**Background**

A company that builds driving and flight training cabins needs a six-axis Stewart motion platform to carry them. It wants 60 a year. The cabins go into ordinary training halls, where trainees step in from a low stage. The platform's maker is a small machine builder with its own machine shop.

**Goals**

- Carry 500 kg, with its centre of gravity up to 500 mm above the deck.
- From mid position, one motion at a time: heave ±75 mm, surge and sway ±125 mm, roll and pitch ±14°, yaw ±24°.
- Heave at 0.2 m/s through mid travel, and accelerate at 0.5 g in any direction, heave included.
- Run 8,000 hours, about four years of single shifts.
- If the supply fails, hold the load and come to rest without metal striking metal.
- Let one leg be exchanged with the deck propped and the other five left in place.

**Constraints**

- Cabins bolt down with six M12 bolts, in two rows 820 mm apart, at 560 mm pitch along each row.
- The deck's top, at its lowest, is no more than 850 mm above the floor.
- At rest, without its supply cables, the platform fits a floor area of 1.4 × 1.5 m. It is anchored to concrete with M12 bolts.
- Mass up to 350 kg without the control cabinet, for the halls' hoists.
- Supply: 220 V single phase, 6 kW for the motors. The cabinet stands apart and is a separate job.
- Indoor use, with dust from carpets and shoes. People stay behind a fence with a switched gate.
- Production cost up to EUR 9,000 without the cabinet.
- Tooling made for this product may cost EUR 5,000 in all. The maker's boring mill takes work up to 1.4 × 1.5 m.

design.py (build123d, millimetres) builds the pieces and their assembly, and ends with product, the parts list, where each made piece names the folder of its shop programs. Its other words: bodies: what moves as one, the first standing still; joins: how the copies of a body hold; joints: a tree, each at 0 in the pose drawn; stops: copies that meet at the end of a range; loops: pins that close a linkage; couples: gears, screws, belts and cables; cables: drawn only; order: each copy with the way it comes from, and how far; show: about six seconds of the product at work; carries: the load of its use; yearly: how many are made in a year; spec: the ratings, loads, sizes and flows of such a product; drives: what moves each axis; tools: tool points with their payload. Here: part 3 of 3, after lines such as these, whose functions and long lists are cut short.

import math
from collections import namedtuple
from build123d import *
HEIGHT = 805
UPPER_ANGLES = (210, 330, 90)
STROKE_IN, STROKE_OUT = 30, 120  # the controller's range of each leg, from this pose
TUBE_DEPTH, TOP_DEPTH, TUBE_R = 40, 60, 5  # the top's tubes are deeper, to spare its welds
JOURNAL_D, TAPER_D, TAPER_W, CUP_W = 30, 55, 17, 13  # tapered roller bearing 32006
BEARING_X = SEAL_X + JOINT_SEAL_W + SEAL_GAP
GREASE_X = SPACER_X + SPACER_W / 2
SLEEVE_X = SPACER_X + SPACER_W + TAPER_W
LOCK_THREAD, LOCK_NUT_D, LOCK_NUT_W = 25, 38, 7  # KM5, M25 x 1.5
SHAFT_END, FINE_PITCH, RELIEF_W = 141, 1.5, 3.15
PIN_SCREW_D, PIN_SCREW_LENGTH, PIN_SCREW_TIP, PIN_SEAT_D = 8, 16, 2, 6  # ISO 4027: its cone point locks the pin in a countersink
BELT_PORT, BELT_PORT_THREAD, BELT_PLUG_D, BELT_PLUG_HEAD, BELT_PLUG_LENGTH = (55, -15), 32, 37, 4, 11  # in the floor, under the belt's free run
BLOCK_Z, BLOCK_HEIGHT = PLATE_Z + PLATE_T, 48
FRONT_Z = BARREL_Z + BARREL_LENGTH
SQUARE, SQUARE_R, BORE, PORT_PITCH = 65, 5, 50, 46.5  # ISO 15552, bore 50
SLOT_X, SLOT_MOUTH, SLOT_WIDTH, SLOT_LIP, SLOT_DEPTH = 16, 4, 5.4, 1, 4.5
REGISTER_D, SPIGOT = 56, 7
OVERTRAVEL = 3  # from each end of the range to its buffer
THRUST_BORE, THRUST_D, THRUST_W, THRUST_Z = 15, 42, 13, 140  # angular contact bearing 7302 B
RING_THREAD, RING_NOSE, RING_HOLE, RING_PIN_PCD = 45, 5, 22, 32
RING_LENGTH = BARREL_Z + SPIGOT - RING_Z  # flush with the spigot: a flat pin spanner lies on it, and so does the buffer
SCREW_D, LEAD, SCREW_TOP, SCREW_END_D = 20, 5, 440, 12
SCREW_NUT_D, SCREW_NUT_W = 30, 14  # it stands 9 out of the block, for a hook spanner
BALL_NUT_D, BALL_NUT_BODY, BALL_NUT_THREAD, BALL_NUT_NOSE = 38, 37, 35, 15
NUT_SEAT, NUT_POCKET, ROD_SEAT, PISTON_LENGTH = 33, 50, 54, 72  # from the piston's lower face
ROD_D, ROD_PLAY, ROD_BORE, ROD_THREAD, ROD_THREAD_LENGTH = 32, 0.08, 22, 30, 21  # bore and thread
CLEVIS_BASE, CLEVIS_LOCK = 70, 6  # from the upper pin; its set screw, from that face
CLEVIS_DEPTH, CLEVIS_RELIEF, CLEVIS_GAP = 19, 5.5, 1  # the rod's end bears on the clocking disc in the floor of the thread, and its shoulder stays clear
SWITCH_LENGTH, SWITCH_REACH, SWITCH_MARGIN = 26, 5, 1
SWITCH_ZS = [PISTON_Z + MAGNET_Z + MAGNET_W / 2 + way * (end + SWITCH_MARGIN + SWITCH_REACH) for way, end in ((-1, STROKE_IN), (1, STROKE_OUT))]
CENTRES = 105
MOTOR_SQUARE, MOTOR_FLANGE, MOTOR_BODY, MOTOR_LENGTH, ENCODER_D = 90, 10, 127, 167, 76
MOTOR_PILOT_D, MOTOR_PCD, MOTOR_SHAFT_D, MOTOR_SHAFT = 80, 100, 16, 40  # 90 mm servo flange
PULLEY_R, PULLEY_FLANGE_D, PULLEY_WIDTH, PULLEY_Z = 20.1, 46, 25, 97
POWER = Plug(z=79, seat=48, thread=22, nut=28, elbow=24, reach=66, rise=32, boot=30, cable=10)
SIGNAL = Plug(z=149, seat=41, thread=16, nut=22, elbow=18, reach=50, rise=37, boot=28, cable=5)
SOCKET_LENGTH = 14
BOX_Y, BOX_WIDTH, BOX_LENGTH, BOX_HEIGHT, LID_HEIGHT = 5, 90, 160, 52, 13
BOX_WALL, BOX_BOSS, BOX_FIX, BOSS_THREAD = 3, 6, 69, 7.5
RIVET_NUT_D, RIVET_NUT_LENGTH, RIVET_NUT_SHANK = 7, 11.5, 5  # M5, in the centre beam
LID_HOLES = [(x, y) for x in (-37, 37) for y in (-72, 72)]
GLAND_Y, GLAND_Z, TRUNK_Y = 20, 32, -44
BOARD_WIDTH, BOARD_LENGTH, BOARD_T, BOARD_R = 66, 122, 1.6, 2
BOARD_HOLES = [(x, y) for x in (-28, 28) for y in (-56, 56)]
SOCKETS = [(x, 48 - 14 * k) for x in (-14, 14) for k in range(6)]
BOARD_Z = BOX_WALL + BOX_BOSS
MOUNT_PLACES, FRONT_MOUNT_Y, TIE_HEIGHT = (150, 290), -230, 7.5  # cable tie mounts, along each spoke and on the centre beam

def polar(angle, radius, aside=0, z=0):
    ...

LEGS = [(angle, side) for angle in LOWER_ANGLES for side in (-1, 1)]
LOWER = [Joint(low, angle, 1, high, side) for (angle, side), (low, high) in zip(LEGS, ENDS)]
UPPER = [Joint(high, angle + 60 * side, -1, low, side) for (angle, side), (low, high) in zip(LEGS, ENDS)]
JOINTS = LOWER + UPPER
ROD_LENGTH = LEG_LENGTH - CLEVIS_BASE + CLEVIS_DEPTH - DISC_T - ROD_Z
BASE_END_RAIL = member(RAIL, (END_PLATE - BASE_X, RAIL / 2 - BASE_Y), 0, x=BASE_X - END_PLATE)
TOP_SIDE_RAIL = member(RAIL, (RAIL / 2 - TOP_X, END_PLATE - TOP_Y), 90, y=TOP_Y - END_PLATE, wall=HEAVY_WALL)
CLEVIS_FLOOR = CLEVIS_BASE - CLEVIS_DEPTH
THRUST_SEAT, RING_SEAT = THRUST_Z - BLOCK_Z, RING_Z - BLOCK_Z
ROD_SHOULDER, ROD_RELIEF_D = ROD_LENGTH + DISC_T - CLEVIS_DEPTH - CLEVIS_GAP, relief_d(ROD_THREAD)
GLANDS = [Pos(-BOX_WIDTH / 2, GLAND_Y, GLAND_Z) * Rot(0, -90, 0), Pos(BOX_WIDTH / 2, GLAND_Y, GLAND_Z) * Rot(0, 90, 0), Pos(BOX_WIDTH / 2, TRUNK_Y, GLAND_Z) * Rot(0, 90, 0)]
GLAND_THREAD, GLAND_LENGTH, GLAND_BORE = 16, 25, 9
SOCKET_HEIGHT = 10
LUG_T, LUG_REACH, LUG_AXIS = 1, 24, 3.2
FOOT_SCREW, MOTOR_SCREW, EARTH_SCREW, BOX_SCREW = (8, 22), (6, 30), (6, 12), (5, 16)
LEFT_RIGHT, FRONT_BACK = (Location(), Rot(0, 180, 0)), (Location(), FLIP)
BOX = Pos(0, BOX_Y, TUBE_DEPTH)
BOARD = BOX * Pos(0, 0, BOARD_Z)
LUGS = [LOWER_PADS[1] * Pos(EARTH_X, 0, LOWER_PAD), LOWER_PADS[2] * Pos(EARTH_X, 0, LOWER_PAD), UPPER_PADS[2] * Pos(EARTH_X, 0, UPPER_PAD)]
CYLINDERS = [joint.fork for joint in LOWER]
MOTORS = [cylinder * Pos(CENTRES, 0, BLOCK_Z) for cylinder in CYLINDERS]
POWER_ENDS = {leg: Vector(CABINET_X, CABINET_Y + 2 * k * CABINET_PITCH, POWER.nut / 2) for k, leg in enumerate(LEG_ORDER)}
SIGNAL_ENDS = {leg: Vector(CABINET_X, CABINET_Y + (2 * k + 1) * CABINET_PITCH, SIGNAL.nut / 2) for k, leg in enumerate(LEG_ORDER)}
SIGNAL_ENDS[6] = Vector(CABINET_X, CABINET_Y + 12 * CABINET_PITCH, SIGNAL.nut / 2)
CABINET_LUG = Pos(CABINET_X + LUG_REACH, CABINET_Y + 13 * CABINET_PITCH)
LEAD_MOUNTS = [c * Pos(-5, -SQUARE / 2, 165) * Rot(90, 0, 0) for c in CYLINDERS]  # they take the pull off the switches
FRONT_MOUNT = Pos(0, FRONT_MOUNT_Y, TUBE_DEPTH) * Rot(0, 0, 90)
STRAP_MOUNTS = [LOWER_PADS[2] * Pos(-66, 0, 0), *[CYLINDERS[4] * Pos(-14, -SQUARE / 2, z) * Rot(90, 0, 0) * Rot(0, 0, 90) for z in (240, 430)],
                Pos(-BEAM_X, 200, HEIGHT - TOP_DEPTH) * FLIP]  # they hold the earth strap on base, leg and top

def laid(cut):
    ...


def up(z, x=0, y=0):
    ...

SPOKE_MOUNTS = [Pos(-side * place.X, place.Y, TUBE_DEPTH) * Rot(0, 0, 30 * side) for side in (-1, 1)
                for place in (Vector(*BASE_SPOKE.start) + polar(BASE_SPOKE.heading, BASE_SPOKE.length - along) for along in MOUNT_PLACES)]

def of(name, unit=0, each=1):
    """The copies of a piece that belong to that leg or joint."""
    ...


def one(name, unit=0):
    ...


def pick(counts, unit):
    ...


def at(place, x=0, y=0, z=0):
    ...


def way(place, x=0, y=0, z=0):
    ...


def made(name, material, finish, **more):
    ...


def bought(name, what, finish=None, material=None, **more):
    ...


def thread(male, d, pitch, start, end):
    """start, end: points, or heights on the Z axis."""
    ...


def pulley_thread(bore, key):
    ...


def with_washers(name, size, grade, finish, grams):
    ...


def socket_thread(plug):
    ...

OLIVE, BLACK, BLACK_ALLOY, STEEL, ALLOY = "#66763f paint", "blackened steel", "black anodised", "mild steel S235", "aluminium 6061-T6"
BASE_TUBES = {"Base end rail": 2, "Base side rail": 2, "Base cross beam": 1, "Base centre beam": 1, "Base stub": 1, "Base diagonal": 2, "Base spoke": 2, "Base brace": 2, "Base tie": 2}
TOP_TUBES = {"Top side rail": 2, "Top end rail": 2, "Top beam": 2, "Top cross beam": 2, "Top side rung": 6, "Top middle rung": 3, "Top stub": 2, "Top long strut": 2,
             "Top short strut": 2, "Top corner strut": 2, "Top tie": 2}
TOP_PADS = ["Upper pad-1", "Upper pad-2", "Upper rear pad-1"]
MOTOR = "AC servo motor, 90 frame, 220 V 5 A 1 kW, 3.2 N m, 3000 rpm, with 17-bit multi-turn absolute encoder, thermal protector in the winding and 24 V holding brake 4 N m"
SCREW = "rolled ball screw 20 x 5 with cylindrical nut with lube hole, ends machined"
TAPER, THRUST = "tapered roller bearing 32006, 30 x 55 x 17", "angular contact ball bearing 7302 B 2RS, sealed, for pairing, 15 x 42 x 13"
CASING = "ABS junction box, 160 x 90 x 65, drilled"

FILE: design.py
PIECES = {name: entry for piece in [
    *[made(name, STEEL, OLIVE) for name in (*BASE_TUBES, *TOP_TUBES, "End plate", "Top end plate", "Bolt sleeve", "Top bolt sleeve", "Lower pad", "Upper pad", "Upper rear pad")],
    made("Joint housing", "ductile iron", "black paint"),
    made("Joint shaft", "alloy steel 42CrMo4", BLACK),
    *[made(name, "steel C45", BLACK) for name in ("Joint cap", "Cup spacer", "Seal sleeve", "Pin cap", "Lower fork")],
    made("Cross pin", "bearing steel 100Cr6", "steel"),
    made("Rod clevis", "steel C45", "nickel steel", threads=[thread(False, ROD_THREAD, FINE_PITCH, CLEVIS_BASE, CLEVIS_FLOOR + CLEVIS_RELIEF)]),
    *[made(name, ALLOY, BLACK_ALLOY) for name in ("Transfer housing", "Motor plate", "Front cap")],
    made("Nut bar", STEEL, "zinc steel"),
    made("Bearing block", ALLOY, "aluminium", threads=[thread(False, RING_THREAD, FINE_PITCH, BLOCK_HEIGHT + SPIGOT, RING_SEAT + 4)]),
    made("Bearing ring", "steel C45", BLACK, threads=[thread(True, RING_THREAD, FINE_PITCH, RING_NOSE, RING_LENGTH)]),
    made("Barrel", "aluminium 6063-T6", "aluminium"),
    made("Stop ring", "TPU", "#d9a441 plastic"),
    made("Piston", ALLOY, "aluminium", threads=[thread(False, ROD_THREAD, FINE_PITCH, PISTON_LENGTH, ROD_SEAT + 4)]),
    made("Rod", "steel C45", "chrome", threads=[thread(True, ROD_THREAD, FINE_PITCH, 0, ROD_THREAD_LENGTH - RELIEF_W),
                                                thread(True, ROD_THREAD, FINE_PITCH, ROD_LENGTH, ROD_SHOULDER + RELIEF_W)]),
    made("Clocking disc", "steel C45", "steel"),
    made("Tip bush", "acetal (POM)", "white plastic"),
    made("Switch board", "FR4", "green"),
    bought("Servo motor", MOTOR, "black paint", "aluminium", grams=3300, threads=[socket_thread(POWER), socket_thread(SIGNAL)]),
    bought("Motor rotor", MOTOR, "steel", "steel", grams=1000),
    bought("Ball screw", SCREW, "steel", "steel", grams=740, threads=[thread(True, THRUST_BORE, 1, PULLEY_WIDTH, THRUST_Z - PULLEY_Z + 2)]),
    bought("Ball nut", SCREW, "steel", "steel", grams=290, threads=[thread(True, BALL_NUT_THREAD, FINE_PITCH, BALL_NUT_NOSE, 0)]),
    bought("Taper bearing cone", TAPER, "steel", "steel", grams=115),
    bought("Taper bearing cup", TAPER, "steel", "steel", grams=55),
    bought("Thrust bearing inner ring", THRUST, "steel", "steel", grams=38),
    bought("Thrust bearing outer ring", THRUST, "steel", "steel", grams=44),
    bought("Needle bearing", "drawn cup needle roller bearing HK1614 RS, sealed, 16 x 22 x 14", "steel", "steel", grams=13),
    bought("Seal collar", "hardened and ground inner ring IR 15 x 20 x 13", "steel", "steel", grams=14),
    bought("Rod bush", "oil-impregnated sintered bronze bush ISO 2795, 32 x 38 x 20", "bronze", "bronze", grams=44),
    bought("Shaft lock nut", "slotted lock nut KM5, M25 x 1.5", BLACK, "steel", grams=25, threads=[thread(False, LOCK_THREAD, FINE_PITCH, 0, LOCK_NUT_W)]),
    bought("Bearing lock nut", "self-locking slotted lock nut M15 x 1, 30 x 14", BLACK, "steel", grams=50, threads=[thread(False, THRUST_BORE, 1, 0, SCREW_NUT_W)]),
    bought("Joint seal", "NBR shaft lip seal 38 x 52 x 7", "black rubber", "rubber NBR", grams=9),
    bought("Bearing seal", "NBR shaft lip seal 20 x 35 x 7", "black rubber", "rubber NBR", grams=7),
    bought("Rod wiper", "NBR rod wiper seal 32 x 40 x 5", "black rubber", "rubber NBR", grams=4),
    bought("Guide strip", "PTFE guide strip 1.5 x 5.6, cut to length", "brown plastic", "PTFE", grams=4, flexible=True),
    bought("Magnet ring", "split rubber-bonded NdFeB piston magnet ring, 0.6 T, bore 50", "dark grey rubber", "rubber", grams=12),
    bought("Screw pulley", "toothed pulley AT5, 26 teeth, no flanges, for a belt 20 wide, bore 12 with keyway", "aluminium", "aluminium", grams=74, threads=pulley_thread(SCREW_END_D, 4)),
    bought("Motor pulley", "toothed pulley AT5, 26 teeth, two flanges, for a belt 20 wide, bore 16 with keyway", "aluminium", "aluminium", grams=72, threads=pulley_thread(MOTOR_SHAFT_D, 5)),
    bought("Toothed belt", "steel-corded toothed belt 20 AT5 / 340, 5 mm pitch", "black rubber", "rubber", grams=26),
    bought("Screw key", "parallel key DIN 6885 A 4 x 4 x 20", "steel", "steel", grams=2.5),
    bought("Motor key", "parallel key DIN 6885 A 5 x 5 x 20", "steel", "steel", grams=4),
    bought("Power plug", "right-angle circular plug, 6 pins, 500 V 20 A, keyed", "#23261f paint", "aluminium", grams=95, threads=[thread(False, POWER.thread, 1, (0, 0, 0), (SOCKET_LENGTH, 0, 0))]),
    bought("Encoder plug", "right-angle circular plug, 7 pins, 5 A, keyed", "#23261f paint", "aluminium", grams=55, threads=[thread(False, SIGNAL.thread, 1, (0, 0, 0), (SOCKET_LENGTH, 0, 0))]),
    bought("Cabinet power plug", "circular cable plug, 6 pins, 500 V 20 A, keyed", "#23261f paint", "aluminium", grams=80),
    bought("Cabinet signal plug", "circular cable plug, up to 14 pins, 5 A, keyed", "#23261f paint", "aluminium", grams=45),
    bought("Stroke switch", "magnetic cylinder switch, PNP, normally closed, 24 V 100 mA, with lamp and drop-in slot clip", "black plastic", "plastic", grams=4),
    bought("Joint grease nipple", "flush grease nipple M6, DIN 3405", "zinc steel", "steel", grams=2, threads=[thread(True, 6, 1, 0, -5.5)]),
    bought("Belt plug", "nylon screw plug M32 x 1.5, slotted", "black plastic", "PA6", grams=7, threads=[thread(True, BELT_PORT_THREAD, FINE_PITCH, 0, -BELT_PLUG_LENGTH)]),
    bought("Pin set screw", "cone-point socket set screw ISO 4027 M8 x 16, 45H", BLACK, "steel", grams=4, threads=[thread(True, PIN_SCREW_D, 1.25, 0, (PIN_SCREW_D - PIN_SCREW_TIP) / 2 - PIN_SCREW_LENGTH)]),
    bought("Clevis set screw", "brass-tipped socket set screw M5 x 6", BLACK, "steel", grams=1, threads=[thread(True, 5, 0.8, 0, -6)]),
    bought("Breather", "sintered breather vent M6", "brass", "brass", grams=3, threads=[thread(True, 6, 1, 0, -4.5)]),
    bought("Junction box", CASING, "#d8d8d0 plastic", "ABS", grams=135,
           threads=[thread(False, 4, 0.7, (x, y, BOX_HEIGHT), (x, y, BOX_HEIGHT - 12)) for x, y in LID_HOLES] + [thread(False, 3, 0.5, (x, y, BOARD_Z), (x, y, BOARD_Z - BOSS_THREAD)) for x, y in BOARD_HOLES]),
    bought("Box lid", "lid for an ABS junction box 160 x 90", "#d8d8d0 plastic", "ABS", grams=60),
    bought("Cable gland", "nylon cable gland M16 x 1.5 with multi-hole seal", "white plastic", "PA6", grams=7, threads=[thread(True, GLAND_THREAD, 1.5, 0, -9)]),
    bought("Gland nut", "nylon gland lock nut M16 x 1.5", "white plastic", "PA6", grams=1, threads=[thread(False, GLAND_THREAD, 1.5, 0, 5)]),
    bought("Switch socket", "JST XH 3-way keyed socket with its plug, 3 A", "white plastic", "PA6", grams=1),
    bought("Trunk socket", "JST XH 14-way keyed socket with its plug, 3 A", "white plastic", "PA6", grams=3),
    bought("Cable tie mount", "adhesive cable tie mount 20 x 20 with tie", "white plastic", "PA6", grams=1),
    with_washers("Foot screw", FOOT_SCREW, 12.9, BLACK, 20),
    with_washers("Motor screw", MOTOR_SCREW, 8.8, BLACK, 10),
    with_washers("Earth screw", EARTH_SCREW, 8.8, "zinc steel", 6),
    with_washers("Box screw", BOX_SCREW, 8.8, "zinc steel", 5),
    bought("Rivet nut", "blind rivet nut M5, knurled, flush head", "zinc steel", "steel", grams=2, set=True, threads=[thread(False, 5, 0.8, -RIVET_NUT_SHANK, -RIVET_NUT_LENGTH)]),
    bought("Earth lug", "earth ring terminal M6, 4 mm2", "tin", "copper", grams=2),
    *[bought(name, f"ISO4762 {size}", BLACK) for name, size in (("Joint cap screw", "M4x12"), ("Fork screw", "M6x20"), ("Housing screw", "M6x60"), ("Block screw", "M6x65"))],
    bought("Jack bolt", "ISO4017 M6x30", BLACK),
    bought("Grease plug", "ISO7380 M6x6", "zinc steel"),
    *[bought(name, f"ISO4762 {size}", "zinc steel") for name, size in (("Front cap screw", "M6x30"), ("Lid screw", "M4x16"))],
    bought("Pin cap screw", "ISO7380 M4x10", "zinc steel"),
    bought("Spacer set screw", "ISO4026 M6x16", "stainless steel"),  # they also shut the two spare grease ports
    *[bought(name, size) for name, size in (("Pulley set screw", "ISO4026 M5x8"), ("Ball nut set screw", "ISO4026 M4x5"), ("Foot dowel", "ISO2338 8x16"),
                                            ("Board screw", "ISO7045 M3x8"), ("Dowel", "ISO2338 5x12"), ("Tip clip", "DIN6799 9"), ("O-ring", "ORING 52x2"))],
] for name, entry in piece.items()}

# What moves as one
HOUSING_PARTS = {"Joint housing": 1, "Joint seal": 2, "Taper bearing cup": 2, "Cup spacer": 1, "Spacer set screw": 2, "Joint grease nipple": 1, "Joint cap": 1, "Joint cap screw": 4, "Foot screw": 5,
                 "Foot dowel": 2}
SHAFT_PARTS = {"Joint shaft": 1, "Taper bearing cone": 2, "Seal sleeve": 1, "Shaft lock nut": 2, "Cross pin": 1, "Pin set screw": 1}
EAR_PARTS = {"Needle bearing": 2, "Pin cap": 2, "Pin cap screw": 8}
CYLINDER_PARTS = {"Lower fork": 1, "Fork screw": 4, "Transfer housing": 1, "Housing screw": 6, "Dowel": 2, "Motor plate": 1, "Block screw": 4, "Bearing block": 1,
                  "Thrust bearing outer ring": 2, "Bearing ring": 1, "Bearing seal": 1, "Barrel": 1, "Stop ring": 2, "O-ring": 2, "Grease plug": 1, "Breather": 1,
                  "Stroke switch": 2, "Front cap": 1, "Rod bush": 1, "Rod wiper": 1, "Front cap screw": 4, "Servo motor": 1, "Motor screw": 4, "Nut bar": 2, "Power plug": 1,
                  "Encoder plug": 1, "Toothed belt": 1, "Belt plug": 1, "Jack bolt": 1}
SCREW_PARTS = {"Ball screw": 1, "Seal collar": 1, "Thrust bearing inner ring": 2, "Bearing lock nut": 1, "Tip bush": 1, "Tip clip": 1, "Screw pulley": 1, "Screw key": 1}
ROTOR_PARTS = {"Motor rotor": 1, "Motor pulley": 1, "Motor key": 1}
ROD_PARTS = {"Ball nut": 1, "Piston": 1, "Ball nut set screw": 1, "Guide strip": 2, "Magnet ring": 1, "Rod": 1, "Clocking disc": 1, "Rod clevis": 1, "Clevis set screw": 1}

BODIES = {"base": pick(BASE_TUBES, 0),
          "top": pick(TOP_TUBES, 0) + of("Top end plate", 0, 4) + of("Top bolt sleeve", 0, 6) + TOP_PADS + ["Earth lug-3", "Earth screw-3", "Cable tie mount-8"]
          + [c for i in range(6) for c in pick(HOUSING_PARTS, i + 6)]}
for i in range(6):
    BODIES.update({f"lower shaft {i + 1}": pick(SHAFT_PARTS, i), f"cylinder {i + 1}": pick(CYLINDER_PARTS, i) + pick(EAR_PARTS, i) + [one("Cable tie mount", 9 + i)],
                   f"screw {i + 1}": pick(SCREW_PARTS, i) + of("Pulley set screw", i, 2)[:1], f"rotor {i + 1}": pick(ROTOR_PARTS, i) + of("Pulley set screw", i, 2)[1:],
                   f"rod {i + 1}": pick(ROD_PARTS, i) + pick(EAR_PARTS, i + 6), f"upper shaft {i + 1}": pick(SHAFT_PARTS, i + 6)})
BODIES["cylinder 5"] += ["Cable tie mount-6", "Cable tie mount-7"]

# MIG welds, with no stop or start in a top or bottom wall: round each tube end, bevelled and through the wall in the top's rungs and struts; unbroken
# along and across each tube under a pad; round both ends of each sleeve. Each tube's vent, 3 long, is left at mid height of a side, where bending gives no stress.
# With 500 kg centred 500 over the deck and 0.5 g to and fro in any direction, the top's welds see ranges up to about 17 MPa, and 25 with 0.5 g of heave as well.
# The fatigue limit of their class (50) is 37, and 27 under people.
WELDS = [("Base stub-1", "Base end rail-2"), ("Base stub-1", "Base cross beam-1"), ("Base centre beam-1", "Base end rail-1"), ("Base centre beam-1", "Base cross beam-1"),
         ("Lower pad-1", "Base end rail-1"), ("Lower pad-1", "Base centre beam-1")]
for k in range(2):
    rail, beam = one("Base side rail", k), one("Top beam", k)
    WELDS += [(rail, other) for other in (*of("Base end rail", 0, 2), "Base cross beam-1", one("Base diagonal", k), one("Base spoke", k), one("Base brace", k))]
    WELDS += [(one(name, k), "Base end rail-1") for name in ("Base diagonal", "Base brace")] + [(one("Base tie", k), one(name, k)) for name in ("Base diagonal", "Base brace")]
    WELDS += [(one("Base spoke", k), "Base centre beam-1"), ("Lower pad-1", one("Base diagonal", k))]
    WELDS += [(one("Lower pad", 2 - k), other) for other in (rail, one("Base spoke", k), one("Base diagonal", k), "Base cross beam-1")]
    WELDS += [(plate_, one("Base end rail", k)) for plate_ in of("End plate", k, 2)] + [(plate_, one("Top side rail", k)) for plate_ in of("Top end plate", k, 2)]
    rail, rungs, struts = one("Top side rail", k), of("Top side rung", k, 3), [one(f"Top {name} strut", k) for name in ("long", "short", "corner")]
    WELDS += [(long, other) for long in (rail, beam) for other in (*of("Top end rail", 0, 2), one("Top cross beam", k), *rungs)]
    WELDS += [(beam, other) for other in of("Top middle rung", 0, 3)] + [(strut, other) for strut in struts for other in (rail, rungs[0])]
    WELDS += [(one("Top tie", k), strut) for strut in struts[:2]] + [(one("Top stub", k), other) for other in (rungs[2], "Top end rail-2")]
    WELDS += [(one("Upper pad", k), other) for other in (rail, beam, rungs[0], *struts[:2], one("Top tie", k))] + [("Upper rear pad-1", beam)]
    WELDS += [(sleeve_, rail) for sleeve_ in of("Top bolt sleeve", k, 3)] + [(sleeve_, one("Base end rail", k)) for sleeve_ in of("Bolt sleeve", k, 2)] + [(one("Bolt sleeve", k + 4), one("Base side rail", k))]
JOINS = [[a, b, "weld"] for a, b in WELDS]
for j in range(12):
    holder = one("Lower fork", j) if j < 6 else one("Rod clevis", j - 6)
    JOINS += [[seal, one(seat, j), "press"] for seal, seat in zip(of("Joint seal", j, 2), ("Joint housing", "Joint cap"))]
    JOINS += [[bearing, seat, "press"] for name, seat in (("Needle bearing", holder), ("Taper bearing cup", one("Joint housing", j))) for bearing in of(name, j, 2)]
    JOINS += [[pin, one("Lower pad", j // 2) if j < 6 else TOP_PADS[UPPER_ANGLES.index((LEGS[j - 6][0] + 60 * LEGS[j - 6][1]) % 360)], "press"] for pin in of("Foot dowel", j, 2)]
for i in range(6):
    JOINS += [[one(a, i), one(b, i), "press"] for a, b in (("Rod bush", "Front cap"), ("Rod wiper", "Front cap"), ("Bearing seal", "Bearing ring"))]
    JOINS += [[pin, one("Motor plate", i), "press"] for pin in of("Dowel", i, 2)] + [[switch_, one("Barrel", i), "clamp"] for switch_ in of("Stroke switch", i, 2)]
JOINS += [[socket_, "Switch board-1", "solder"] for socket_ in (*of("Switch socket", 0, 12), "Trunk socket-1")]
JOINS += [[nut, "Base centre beam-1", "stake"] for nut in of("Rivet nut", 0, 2)]
MOUNT_SEATS = ["Base spoke-1"] * 2 + ["Base spoke-2"] * 2 + ["Base spoke-1", "Barrel-5", "Barrel-5", "Top beam-1", "Base centre beam-1", *of("Bearing block", 0, 6)]
JOINS += [[one("Cable tie mount", k), seat, "glue"] for k, seat in enumerate(MOUNT_SEATS)]

# Each leg: swivel, pin, driven slide in which the rod also turns, pin, swivel. All six carry the top alike: the first is listed as a chain,
# and the other five close on the top at their two tapered bearings, with the same range as "upper swivel 1"
# The two Hooke joints hold the ball nut against the screw's torque. Its turn with the pose, 28 degrees at most, changes the leg's length by 0.4,
# which the controller works out and takes off; the screw's couple leaves that out
AXES, LOOPS, COUPLES, DRIVES, STOPS = [], [], [], [], []
# The Hooke joints have no stops: the legs' stroke keeps them within 26, 21, 33 and 38 degrees, and within 30, 24, 39 and 45 with the buffers squeezed
SWINGS = {"lower swivel": 35, "lower pin": 30, "upper pin": 40, "upper swivel": 45}
ROD_TURN = 35
THRUST_RATED, THRUST_PEAK, LEG_SPEED = 3400, 10000, 250  # 3.2 and 9.5 N m at 3000 rpm, through a 1:1 belt and a 5 mm lead, at 85 %
for i, (low, high) in enumerate(zip(LOWER, UPPER)):
    n = i + 1
    hinges = [("lower swivel", "base", f"lower shaft {n}", low.centre + low.axis * GREASE_X, low.axis), ("lower pin", f"lower shaft {n}", f"cylinder {n}", low.centre, low.pin),
              ("screw", f"cylinder {n}", f"screw {n}", at(low.fork, z=THRUST_Z + THRUST_W), low.leg), ("motor", f"cylinder {n}", f"rotor {n}", at(MOTORS[i], z=MOTOR_FLANGE), low.leg),
              ("upper pin", f"rod {n}", f"upper shaft {n}", high.centre, high.pin)]
    if i == 0:
        hinges.append(("upper swivel", f"upper shaft {n}", "top", high.centre + high.axis * GREASE_X, high.axis))
    else:
        LOOPS += [{"between": [f"upper shaft {n}", "top"], "at": high.centre + high.axis * x, "axis": high.axis} for x in (BEARING_X + TAPER_W / 2, SLEEVE_X - TAPER_W / 2)]
    chain = [{"name": f"{name} {n}", "type": "hinge", "on": on, "moves": moves, "at": point, "axis": axis, **({"range": [-SWINGS[name], SWINGS[name]]} if name in SWINGS else {})}
             for name, on, moves, point, axis in hinges]
    chain.insert(2, {"name": f"leg {n}", "type": "turn-slide", "on": f"cylinder {n}", "moves": f"rod {n}", "at": at(low.fork, z=FRONT_Z), "axis": low.leg,
                     "range": {"slide": [-STROKE_IN, STROKE_OUT], "turn": [-ROD_TURN, ROD_TURN]}})
    AXES += chain
    COUPLES += [{"follows": f"screw {n}", "drive": f"leg {n}.slide", "ratio": -360 / LEAD, "between": [one("Ball screw", i), one("Ball nut", i)], "unit": True},
                {"follows": f"motor {n}", "drive": f"screw {n}", "between": [one("Motor pulley", i), one("Screw pulley", i)], "belt": one("Toothed belt", i)}]
    DRIVES.append({"joint": f"leg {n}.slide", "by": [one("Servo motor", i), one("Motor rotor", i)], "rated": THRUST_RATED, "peak": THRUST_PEAK, "speed": LEG_SPEED, "brake": True})
    STOPS += [{"joint": f"leg {n}.slide", "at": end, "between": [one("Piston", i), stop]} for end, stop in zip((-STROKE_IN - OVERTRAVEL, STROKE_OUT + OVERTRAVEL), of("Stop ring", i, 2))]


# Order of assembly. Each thread in metal that has no spring washer, second nut or locking insert gets medium thread lock.
# The ball nut, rod, clevis and bearing ring are drawn up to 40 N m, the foot screws to 30, the pin set screws to 15. The frames are painted after their last weld.
# A joint's cups are pressed into its housing, and its shaft slides through the cones; the first nut is set to 10 N m while the shaft is rocked, and the second locks it.
# Both needle bearings of a fork are pressed in on the bench, with the ear on an anvil and a stepped mandrel that stops on the ear's face. The pin slides in by hand.
# Each clevis is clocked on the bench, with the leg run out for greasing. It is drawn up dry on an unground disc, and the rod is turned until a stepped pin drops through
# the grease plug's hole into the piston's port. The disc is then ground until the clevis's bore stands at 56.5 degrees to the fork's, left or right as on that leg, within 3.
# The clevis goes back on with thread lock and its set screw, and the pin is tried again on the built machine. A new rod, piston or clevis gets a new disc.
# The belt is seen, and its tension measured, through the belt plug's hole; it is set by the jack bolt, with the motor screws slack and the deck propped.
# To change a belt or motor, the deck is propped, the leg is slung at both ends, and its two cross pins are drawn. Its housing is only opened on the bench.
def put(copies, direction, travel, **more):
    return {"put": [copies] if isinstance(copies, str) else copies, "from": list(direction), "travel": travel, **more}


def group(name, steps, direction, travel):
    return [{"group": name, "steps": steps}, put("@" + name, direction, travel)]


def first(copy):
    return {"put": [copy]}


UP, DOWN = (0, 0, 1), (0, 0, -1)


def joint_steps(j):
    joint = JOINTS[j]
    out, seals, cups, cones = joint.axis, of("Joint seal", j, 2), of("Taper bearing cup", j, 2), of("Taper bearing cone", j, 2)
    return [first(one("Joint housing", j)), put(seals[0], out, 110), put([cups[0], cones[0]], out, 110), put(one("Cup spacer", j), out, 110), put([cups[1], cones[1]], out, 110),
            *group(f"joint cap {j + 1}", [first(one("Joint cap", j)), put(seals[1], -out, 20)], out, 70), put(of("Joint cap screw", j, 4), out, 70),
            *[put(screw, way(joint.housing, y=side), 30) for screw, side in zip(of("Spacer set screw", j, 2), (1, -1))], put(one("Joint grease nipple", j), joint.normal, 20),
            put(one("Joint shaft", j), -out, 170), put(one("Seal sleeve", j), out, 70), *[put(nut, out, 60) for nut in of("Shaft lock nut", j, 2)]]


def ear_way(j, ear):
    return JOINTS[j].pin * JOINTS[j].side * (2 * ear - 1)


def cap_steps(j, ear):
    return [put(one("Pin cap", 2 * j + ear), ear_way(j, ear), 20), put(of("Pin cap screw", 2 * j + ear, 4), ear_way(j, ear), 20)]


def fork_steps(j, fork):
    return [first(fork), *[put(one("Needle bearing", 2 * j + ear), ear_way(j, ear), 30) for ear in (0, 1)], *cap_steps(j, 0)]


def pin_steps(j):
    return [put(one("Cross pin", j), ear_way(j, 1), 70), put(one("Pin set screw", j), -JOINTS[j].axis, 30), *cap_steps(j, 1)]


def foot_steps(j):
    clear = JOINTS[j].normal * 125
    return [{"put": of("Foot screw", j, 5), "path": [list(clear), list(JOINTS[j].axis * 300)]}]


def leg_steps(i):
    c, n = CYLINDERS[i], i + 1
    z, x, y = way(c, z=1), way(c, x=1), way(c, y=1)
    inner, outer, stops, rings, sets = (of(name, i, 2) for name in ("Thrust bearing inner ring", "Thrust bearing outer ring", "Stop ring", "O-ring", "Pulley set screw"))
    barrel_steps = [first(one("Barrel", i)), put(of("Stroke switch", i, 2), -y, 20), put(one("Grease plug", i), -y, 20), put(one("Breather", i), x, 20)]
    barrel_steps += [put(["Cable tie mount-6", "Cable tie mount-7"], -y, 20)] * (n == 5)
    front_steps = [first(one("Front cap", i)), put(one("Rod bush", i), -z, 40), put(one("Rod wiper", i), z, 20), put(rings[1], -z, 20)]
    return [first(one("Bearing block", i)), put(rings[0], z, 20), *[put(list(pair), z, 70) for pair in zip(inner, outer)],
            *group(f"bearing ring {n}", [first(one("Bearing ring", i)), put(one("Bearing seal", i), -z, 20)], z, 50),
            put(one("Seal collar", i), z, 50), put([one("Ball screw", i), one("Ball nut", i)], z, 120), put(one("Bearing lock nut", i), -z, 60), put(stops[0], z, 280),
            put(one("Piston", i), z, 190), put(one("Ball nut set screw", i), y, 20), put(one("Tip bush", i), z, 30), put(one("Tip clip", i), -x, 30), put(one("Rod", i), z, 130),
            {"put": of("Guide strip", i, 2), "in_place": "wound"}, {"put": [one("Magnet ring", i)], "in_place": "opened"},
            *group(f"barrel {n}", barrel_steps, z, 420), put(stops[1], z, 170), *group(f"front cap {n}", front_steps, z, 160), put(of("Front cap screw", i, 4), z, 140),
            *group(f"motor plate {n}", [first(one("Motor plate", i)), put(of("Dowel", i, 2), -z, 20)], -z, 60), put(of("Block screw", i, 4), -z, 120), put(one("Jack bolt", i), x, 20),
            put([one("Servo motor", i), one("Motor rotor", i)], z, 60), put(of("Nut bar", i, 2), -z, 40), put(of("Motor screw", i, 4), z, 200),
            put(one("Screw key", i), -x, 40), put(one("Motor key", i), x, 60), put([one("Screw pulley", i), one("Motor pulley", i)], -z, 40), put(sets[0], -x, 40), put(sets[1], x, 60),
            {"put": [one("Toothed belt", i)], "in_place": "wound"},  # laid round the motor's pulley and slid onto the screw's, with the motor slackened
            put(one("Transfer housing", i), -z, 50), put(of("Housing screw", i, 6), -z, 80),
            *group(f"fork {n}", fork_steps(i, one("Lower fork", i)), -z, 20), put(of("Fork screw", i, 4), -z, 110), put(one("Belt plug", i), -z, 20),
            put(one("Clocking disc", i), z, 20), *group(f"clevis {n}", fork_steps(i + 6, one("Rod clevis", i)), z, 30), put(one("Clevis set screw", i), way(UPPER[i].fork, x=1), 20),
            put([one("Power plug", i), one("Encoder plug", i)], x, 40), put(one("Cable tie mount", 9 + i), -y, 30)]


def frame_steps(tubes, side):
    return [put(copy, side, 80) for copy in pick(tubes, 0)]


def end_steps(copies, rail, turns):
    """End plates, each from its own end of a rail."""
    return [put(copy, way(turn * laid(rail) * end, x=1), 20) for copy, (turn, end) in zip(copies, [(t, e) for t in turns for e in LEFT_RIGHT])]


ORDER = [*frame_steps(BASE_TUBES, UP), *end_steps(of("End plate", 0, 4), BASE_END_RAIL, FRONT_BACK), put(of("Bolt sleeve", 0, 6), UP, 50), put(of("Lower pad", 0, 3), UP, 30),
         put(of("Foot dowel", 0, 12), UP, 20), put(of("Rivet nut", 0, 2), UP, 20), put(of("Earth lug", 0, 2), UP, 20), put(of("Earth screw", 0, 2), UP, 20), put([*of("Cable tie mount", 0, 5), "Cable tie mount-9"], UP, 30)]
BOX_STEPS = [first("Junction box-1")]
for k, place in enumerate(GLANDS):
    BOX_STEPS += [put(one("Cable gland", k), way(place, z=1), 30), put(one("Gland nut", k), -way(place, z=1), 15)]
ORDER += [*group("junction box", BOX_STEPS, UP, 30), put(of("Box screw", 0, 2), UP, 70),
          *group("switch board", [first("Switch board-1"), put([*of("Switch socket", 0, 12), "Trunk socket-1"], UP, 20)], UP, 70),
          put(of("Board screw", 0, 4), UP, 70), put("Box lid-1", UP, 30), put(of("Lid screw", 0, 4), UP, 30)]
for i in range(6):
    ORDER += [*group(f"lower joint {i + 1}", joint_steps(i), UP, 80), *foot_steps(i)]
for i in range(6):
    ORDER += [*group(f"leg {i + 1}", leg_steps(i), LOWER[i].leg, 80), *pin_steps(i)]
TOP_STEPS = [*frame_steps(TOP_TUBES, DOWN), *end_steps(of("Top end plate", 0, 4), TOP_SIDE_RAIL, LEFT_RIGHT), put(of("Top bolt sleeve", 0, 6), DOWN, 70), put(TOP_PADS, DOWN, 30),
             put(of("Foot dowel", 1, 12), DOWN, 20), put("Earth lug-3", DOWN, 20), put("Earth screw-3", DOWN, 20), put("Cable tie mount-8", DOWN, 20)]
for i in range(6):
    ORDER += [*group(f"upper joint {i + 1}", joint_steps(i + 6), UPPER[i].axis, 200), *pin_steps(i + 6)]
# The top stands on its four props, with the hoist left hooked on. One propped leg at a time is run out until its housing's chamfered holes take their two dowels, and is bolted.
ORDER += group("top frame", TOP_STEPS, UP, 60)
for i in range(6):
    ORDER += foot_steps(i + 6)
ORDER.append(put(of("Cabinet power plug", 0, 6) + of("Cabinet signal plug", 0, 7) + ["Earth lug-4"], UP, 40))


# Electrics. The cabinet stands apart and is left out; its cables end in plugs beside the base.
#   220 V AC, 32 A, through isolator, breaker, filter and contactor: six 1 kW servo drives, each 5 A lasting and 15 A at peak.
#     Drive n feeds motor n by power cable n (4 x 1.5 mm2, screened, with the earth core), through the motor's power plug.
#     Each drive holds its leg's range and the slow zone at both ends itself, whatever the motion computer asks. A trip of one halts all six.
#     The motion computer adds up what the six drives draw, and slows any motion that would take them over 6 kW together.
#   24 V DC, 5 A: six brakes of 0.45 A, each from its drive's brake output by the 2 x 0.75 mm2 pair in power cable n.
#   5 V DC, 0.2 A from each drive: encoder n, with its serial data, by encoder cable n.
#   24 V DC, 0.3 A, by the trunk cable to the switch board (fused): twelve stroke switches, each by its own lead. Their signals go back to the drives' limit inputs.
#   The stop button on the cabinet, through a two-channel safety relay, halts the drives, drops the contactor and lets the brakes close.
#   Earth: a wire from the cabinet to the base, and a strap from the base to the top.
#   The machine has no guard of its own: it runs anchored to the floor, behind a fence whose gate is in the stop circuit.
def cable(d, stations, finish="black rubber"):
    """stations: (body, point) or (body, point, direction); without one, the cable keeps the way from the station before to the next."""
    through = []
    for k, (body, point, *heading) in enumerate(stations):
        if not heading:
            before, after = (point - stations[k - 1][1]).normalized(), (stations[k + 1][1] - point).normalized()
            heading = [before + after - Vector(0, 0, (before + after).Z * (before.Z * after.Z < 1e-6 and body == "base"))]  # level where it lies
        through.append([body, point, Vector(heading[0]).normalized()])
    return {"d": d, "finish": finish, "through": through}


def on_leg(i, *stations):
    c = CYLINDERS[i]
    return [(f"cylinder {i + 1}", at(c, *s[:3]), *([way(c, *s[3])] if len(s) > 3 else [])) for s in stations]


def on_base(route, lane=0, lift=0):
    """A route over the base and floor, so far to its left and so far above it."""
    points = [Vector(p) for p in route]
    ways = [points[min(k + 1, len(points) - 1)] - points[max(k - 1, 0)] for k in range(len(points))]
    return [("base", p + Vector(-w.Y, w.X).normalized() * lane + Vector(0, 0, lift)) for p, w in zip(points, ways)]


LYING, FLOOR = TUBE_DEPTH + 8, 7
FRONT_LOOP = [(-300, -10, 135), (-262, -160, 62), (-190, -300, LYING), (-165, -450, LYING), (-160, -600, LYING + 4), (-120, -690, 30), (-20, -735, FLOOR), (100, -730, FLOOR),
              (205, -685, 42), (275, -590, LYING + 8), (370, -450, LYING), (480, -385, LYING), (610, -385, LYING + 4), (740, -440, FLOOR + 4), (860, -500, FLOOR)]
FRONT_BEND = [(-160, -190, 205), (-200, -125, 145), (-240, -175, 78), (-190, -260, LYING + 16), (-142, -400, LYING), (-136, -560, LYING), (-100, -645, LYING + 2), (0, -662, LYING),
              (110, -642, LYING + 4), (190, -545, LYING + 22), (270, -410, LYING + 30), (420, -310, LYING), (610, -310, LYING + 4), (740, -370, FLOOR + 4), (860, -420, FLOOR)]
RIGHT_FRONT = [(300, -330, 130), (430, -245, LYING + 25), (610, -240, LYING + 6), (740, -310, FLOOR + 4), (860, -365, FLOOR)]
RIGHT_SIDE = [(400, -40, 135), (520, -110, LYING + 25), (640, -150, LYING + 12), (760, -230, FLOOR + 6), (870, -290, FLOOR)]
LEFT_DROP = [(-290, 150, 190)]
RIGHT_DROP = [(250, 130, 170)]
ROUTES = [(FRONT_BEND, 0), (RIGHT_FRONT, 0), (RIGHT_SIDE, -6), (RIGHT_DROP + RIGHT_SIDE, 6), (LEFT_DROP + FRONT_LOOP, 6), (FRONT_LOOP, -6)]
LEAD_D, TRUNK_D, EARTH_D = 2.4, 8, 4
SAGS = [(-45, -365, 62), (30, -355, 62), (345, 120, 62), (290, 270, 70), (-290, 270, 70), (-330, 110, 70)]  # the slack in each leg's switch leads
CABLES = []
for i, ((angle, side), (route, lane)) in enumerate(zip(LEGS, ROUTES)):
    x, z = CENTRES + POWER.seat + POWER.reach, BLOCK_Z + POWER.z + POWER.rise + POWER.boot
    CABLES.append(cable(POWER.cable, on_leg(i, (x, 0, z, UP), (x - 14, 42 * side, z + 44, (-0.35, side, 0)), (x - 36, 86 * side, z, (-0.45, 0, -1)), (95, 78 * side, 180), (-20, 70 * side, 160))
                        + on_base(route, lane) + [("base", POWER_ENDS[i], (1, 0, 0))]))
    x, z = CENTRES + SIGNAL.seat + SIGNAL.reach, BLOCK_Z + SIGNAL.z + SIGNAL.rise + SIGNAL.boot
    CABLES.append(cable(SIGNAL.cable, on_leg(i, (x, 0, z, UP), (x - 22, -14, z + 22, (-1, -0.6, 0)), (110, -54, 310), (20, -56, 225), (-55, -42, 170))
                        + on_base(route, lane, 8) + [("base", SIGNAL_ENDS[i], (1, 0, 0))]))
    hand = -1 if CYLINDERS[i].position.X < 0 else 1  # the gland that this leg's leads enter
    for k, z in enumerate(SWITCH_ZS):
        place = (2 * (0, 0, 1, 2, 2, 1)[i] + k)
        lane, (sx, sy) = (place - 2.5) * LEAD_D, SOCKETS[5 - place + 3 * (hand + 1)]
        strand = polar(60 * place, LEAD_D + 0.1)
        mouth = Vector(hand * (BOX_WIDTH / 2 + GLAND_LENGTH), BOX_Y + GLAND_Y + strand.X, TUBE_DEPTH + GLAND_Z + strand.Y)
        ties = [FRONT_MOUNT] if angle == 270 else SPOKE_MOUNTS[hand + 1:hand + 3][::-1]
        along = 1 if angle == 270 else -hand
        strands = [mount * up(TIE_HEIGHT) * Rot(90 * (2 * i + k), 0, 0) * up(LEAD_D / 2 + 0.1, y=LEAD_D / 2 + 0.1) for mount in ties]
        run = [("base", Vector(SAGS[i]) + (0, 0, 3 * k))] + [("base", at(tie_), way(tie_, x=along)) for tie_ in strands]
        run += on_base([(hand * 30 + lane, -160, 45), (hand * 105 + lane, -80, 55), (hand * 125 + lane, -10, 68)]) if angle == 270 else [("base", Vector(hand * 130, 68 + lane / 2, 60))]
        bottom, slot, tied = z - SWITCH_LENGTH / 2, -SQUARE / 2 + 2.2, at(LEAD_MOUNTS[i], y=(k - 0.5) * (LEAD_D + 0.2), z=TIE_HEIGHT)
        down = [(SLOT_X, slot, bottom, DOWN), *[(SLOT_X, slot, 270, DOWN), (SLOT_X, slot - 9, 240, DOWN)] * k, (SLOT_X, slot - 7 - 3 * k, 185, DOWN)]
        down = on_leg(i, *down) + [(f"cylinder {i + 1}", tied, way(LEAD_MOUNTS[i], x=-1))] + on_leg(i, (-60, -40, 158 + 3 * k))
        across = [("base", at(BOARD, sx, (sy + GLAND_Y) / 2, 26), (-hand * 6, sy - GLAND_Y, 0))] * (abs(sy - GLAND_Y) > 20)
        CABLES.append(cable(LEAD_D, down + run + [("base", mouth + Vector(hand * out, 0, 0), (-hand, 0, 0)) for out in (6, -36)]
                            + across + [("base", at(BOARD, sx, sy, BOARD_T + SOCKET_HEIGHT), DOWN)]))
CABLES.append(cable(TRUNK_D, [("base", at(BOARD, -8, TRUNK_Y, BOARD_T + SOCKET_HEIGHT), (1, 0, 1)), *[("base", at(BOX * GLANDS[2], z=z), (1, 0, 0)) for z in (-12, GLAND_LENGTH + 5)]]
                    + on_base([(250, -50, LYING + 8), (420, -50, LYING), (620, -70, LYING + 2), (760, -140, FLOOR + 2), (880, -190, FLOOR)]) + [("base", SIGNAL_ENDS[6], (1, 0, 0))]))
EARTH = "#9db02a rubber"
CABLES.append(cable(EARTH_D, [("base", at(LUGS[0], -LUG_REACH, 0, LUG_AXIS), way(LUGS[0], x=-1))] + on_base([(350, 170, LYING + 4), (400, 90, LYING), (620, 10, LYING), (770, -90, FLOOR), (890, -150, FLOOR)])
                    + [("base", at(CABINET_LUG, -LUG_REACH, 0, LUG_AXIS), (1, 0, 0))], EARTH))
TIES = [at(mount, z=TIE_HEIGHT) for mount in STRAP_MOUNTS]
CABLES.append(cable(EARTH_D, [("base", at(LUGS[1], -LUG_REACH, 0, LUG_AXIS), way(LUGS[1], x=-1)), ("base", TIES[0], way(LUGS[1], x=-1)), ("base", at(LUGS[1], -150, -26, 20)),
                              *on_leg(4, (-62, -52, 120), (-30, -52, 195)), *[("cylinder 5", tie_, LOWER[4].leg) for tie_ in TIES[1:3]], *on_leg(4, (-30, -44, 475), (-58, -15, 495)),
                              ("top", TIES[3] + (-95, -55, -135)), ("top", TIES[3] + (-55, -5, -30)), ("top", TIES[3], (1, 0, 0)), ("top", at(LUGS[2], -LUG_REACH, 0, LUG_AXIS), way(LUGS[2], x=1))], EARTH))

SHOW = [(110, 110, 110, 110, 110, 110),  # heave
        (55, 25, -20, -5, 85, 100),  # surge with pitch
        (100, 100, 25, -5, -5, 25),  # sway with roll
        (80, 0, 80, 0, 80, 0),  # yaw
        (0, 0, 0, 0, 0, 0)]

product = {
    "name": "Six-axis electric Stewart motion platform, 500 kg",
    "yearly": 60,
    "pieces": PIECES,
    "bodies": BODIES,
    "joins": JOINS,
    "joints": AXES,
    "loops": LOOPS,
    "couples": COUPLES,
    "stops": STOPS,
    "drives": DRIVES,
    "tools": [{"on": "Top beam-1", "at": [0, 0, HEIGHT], "payload_kg": 500}],  # the middle of the deck, between the two beams
    "carries": [{"on": of("Top beam", 0, 2) + of("Top side rail", 0, 2), "newtons": 4900}],
    "cables": CABLES,
    "order": ORDER,
    "show": [{"move": {f"leg {i + 1}.slide": length for i, length in enumerate(lengths)}, "seconds": 1.2} for lengths in SHOW],
    "spec": {"grams": 295000,
             "volts": 220, "watts": 6000},
}
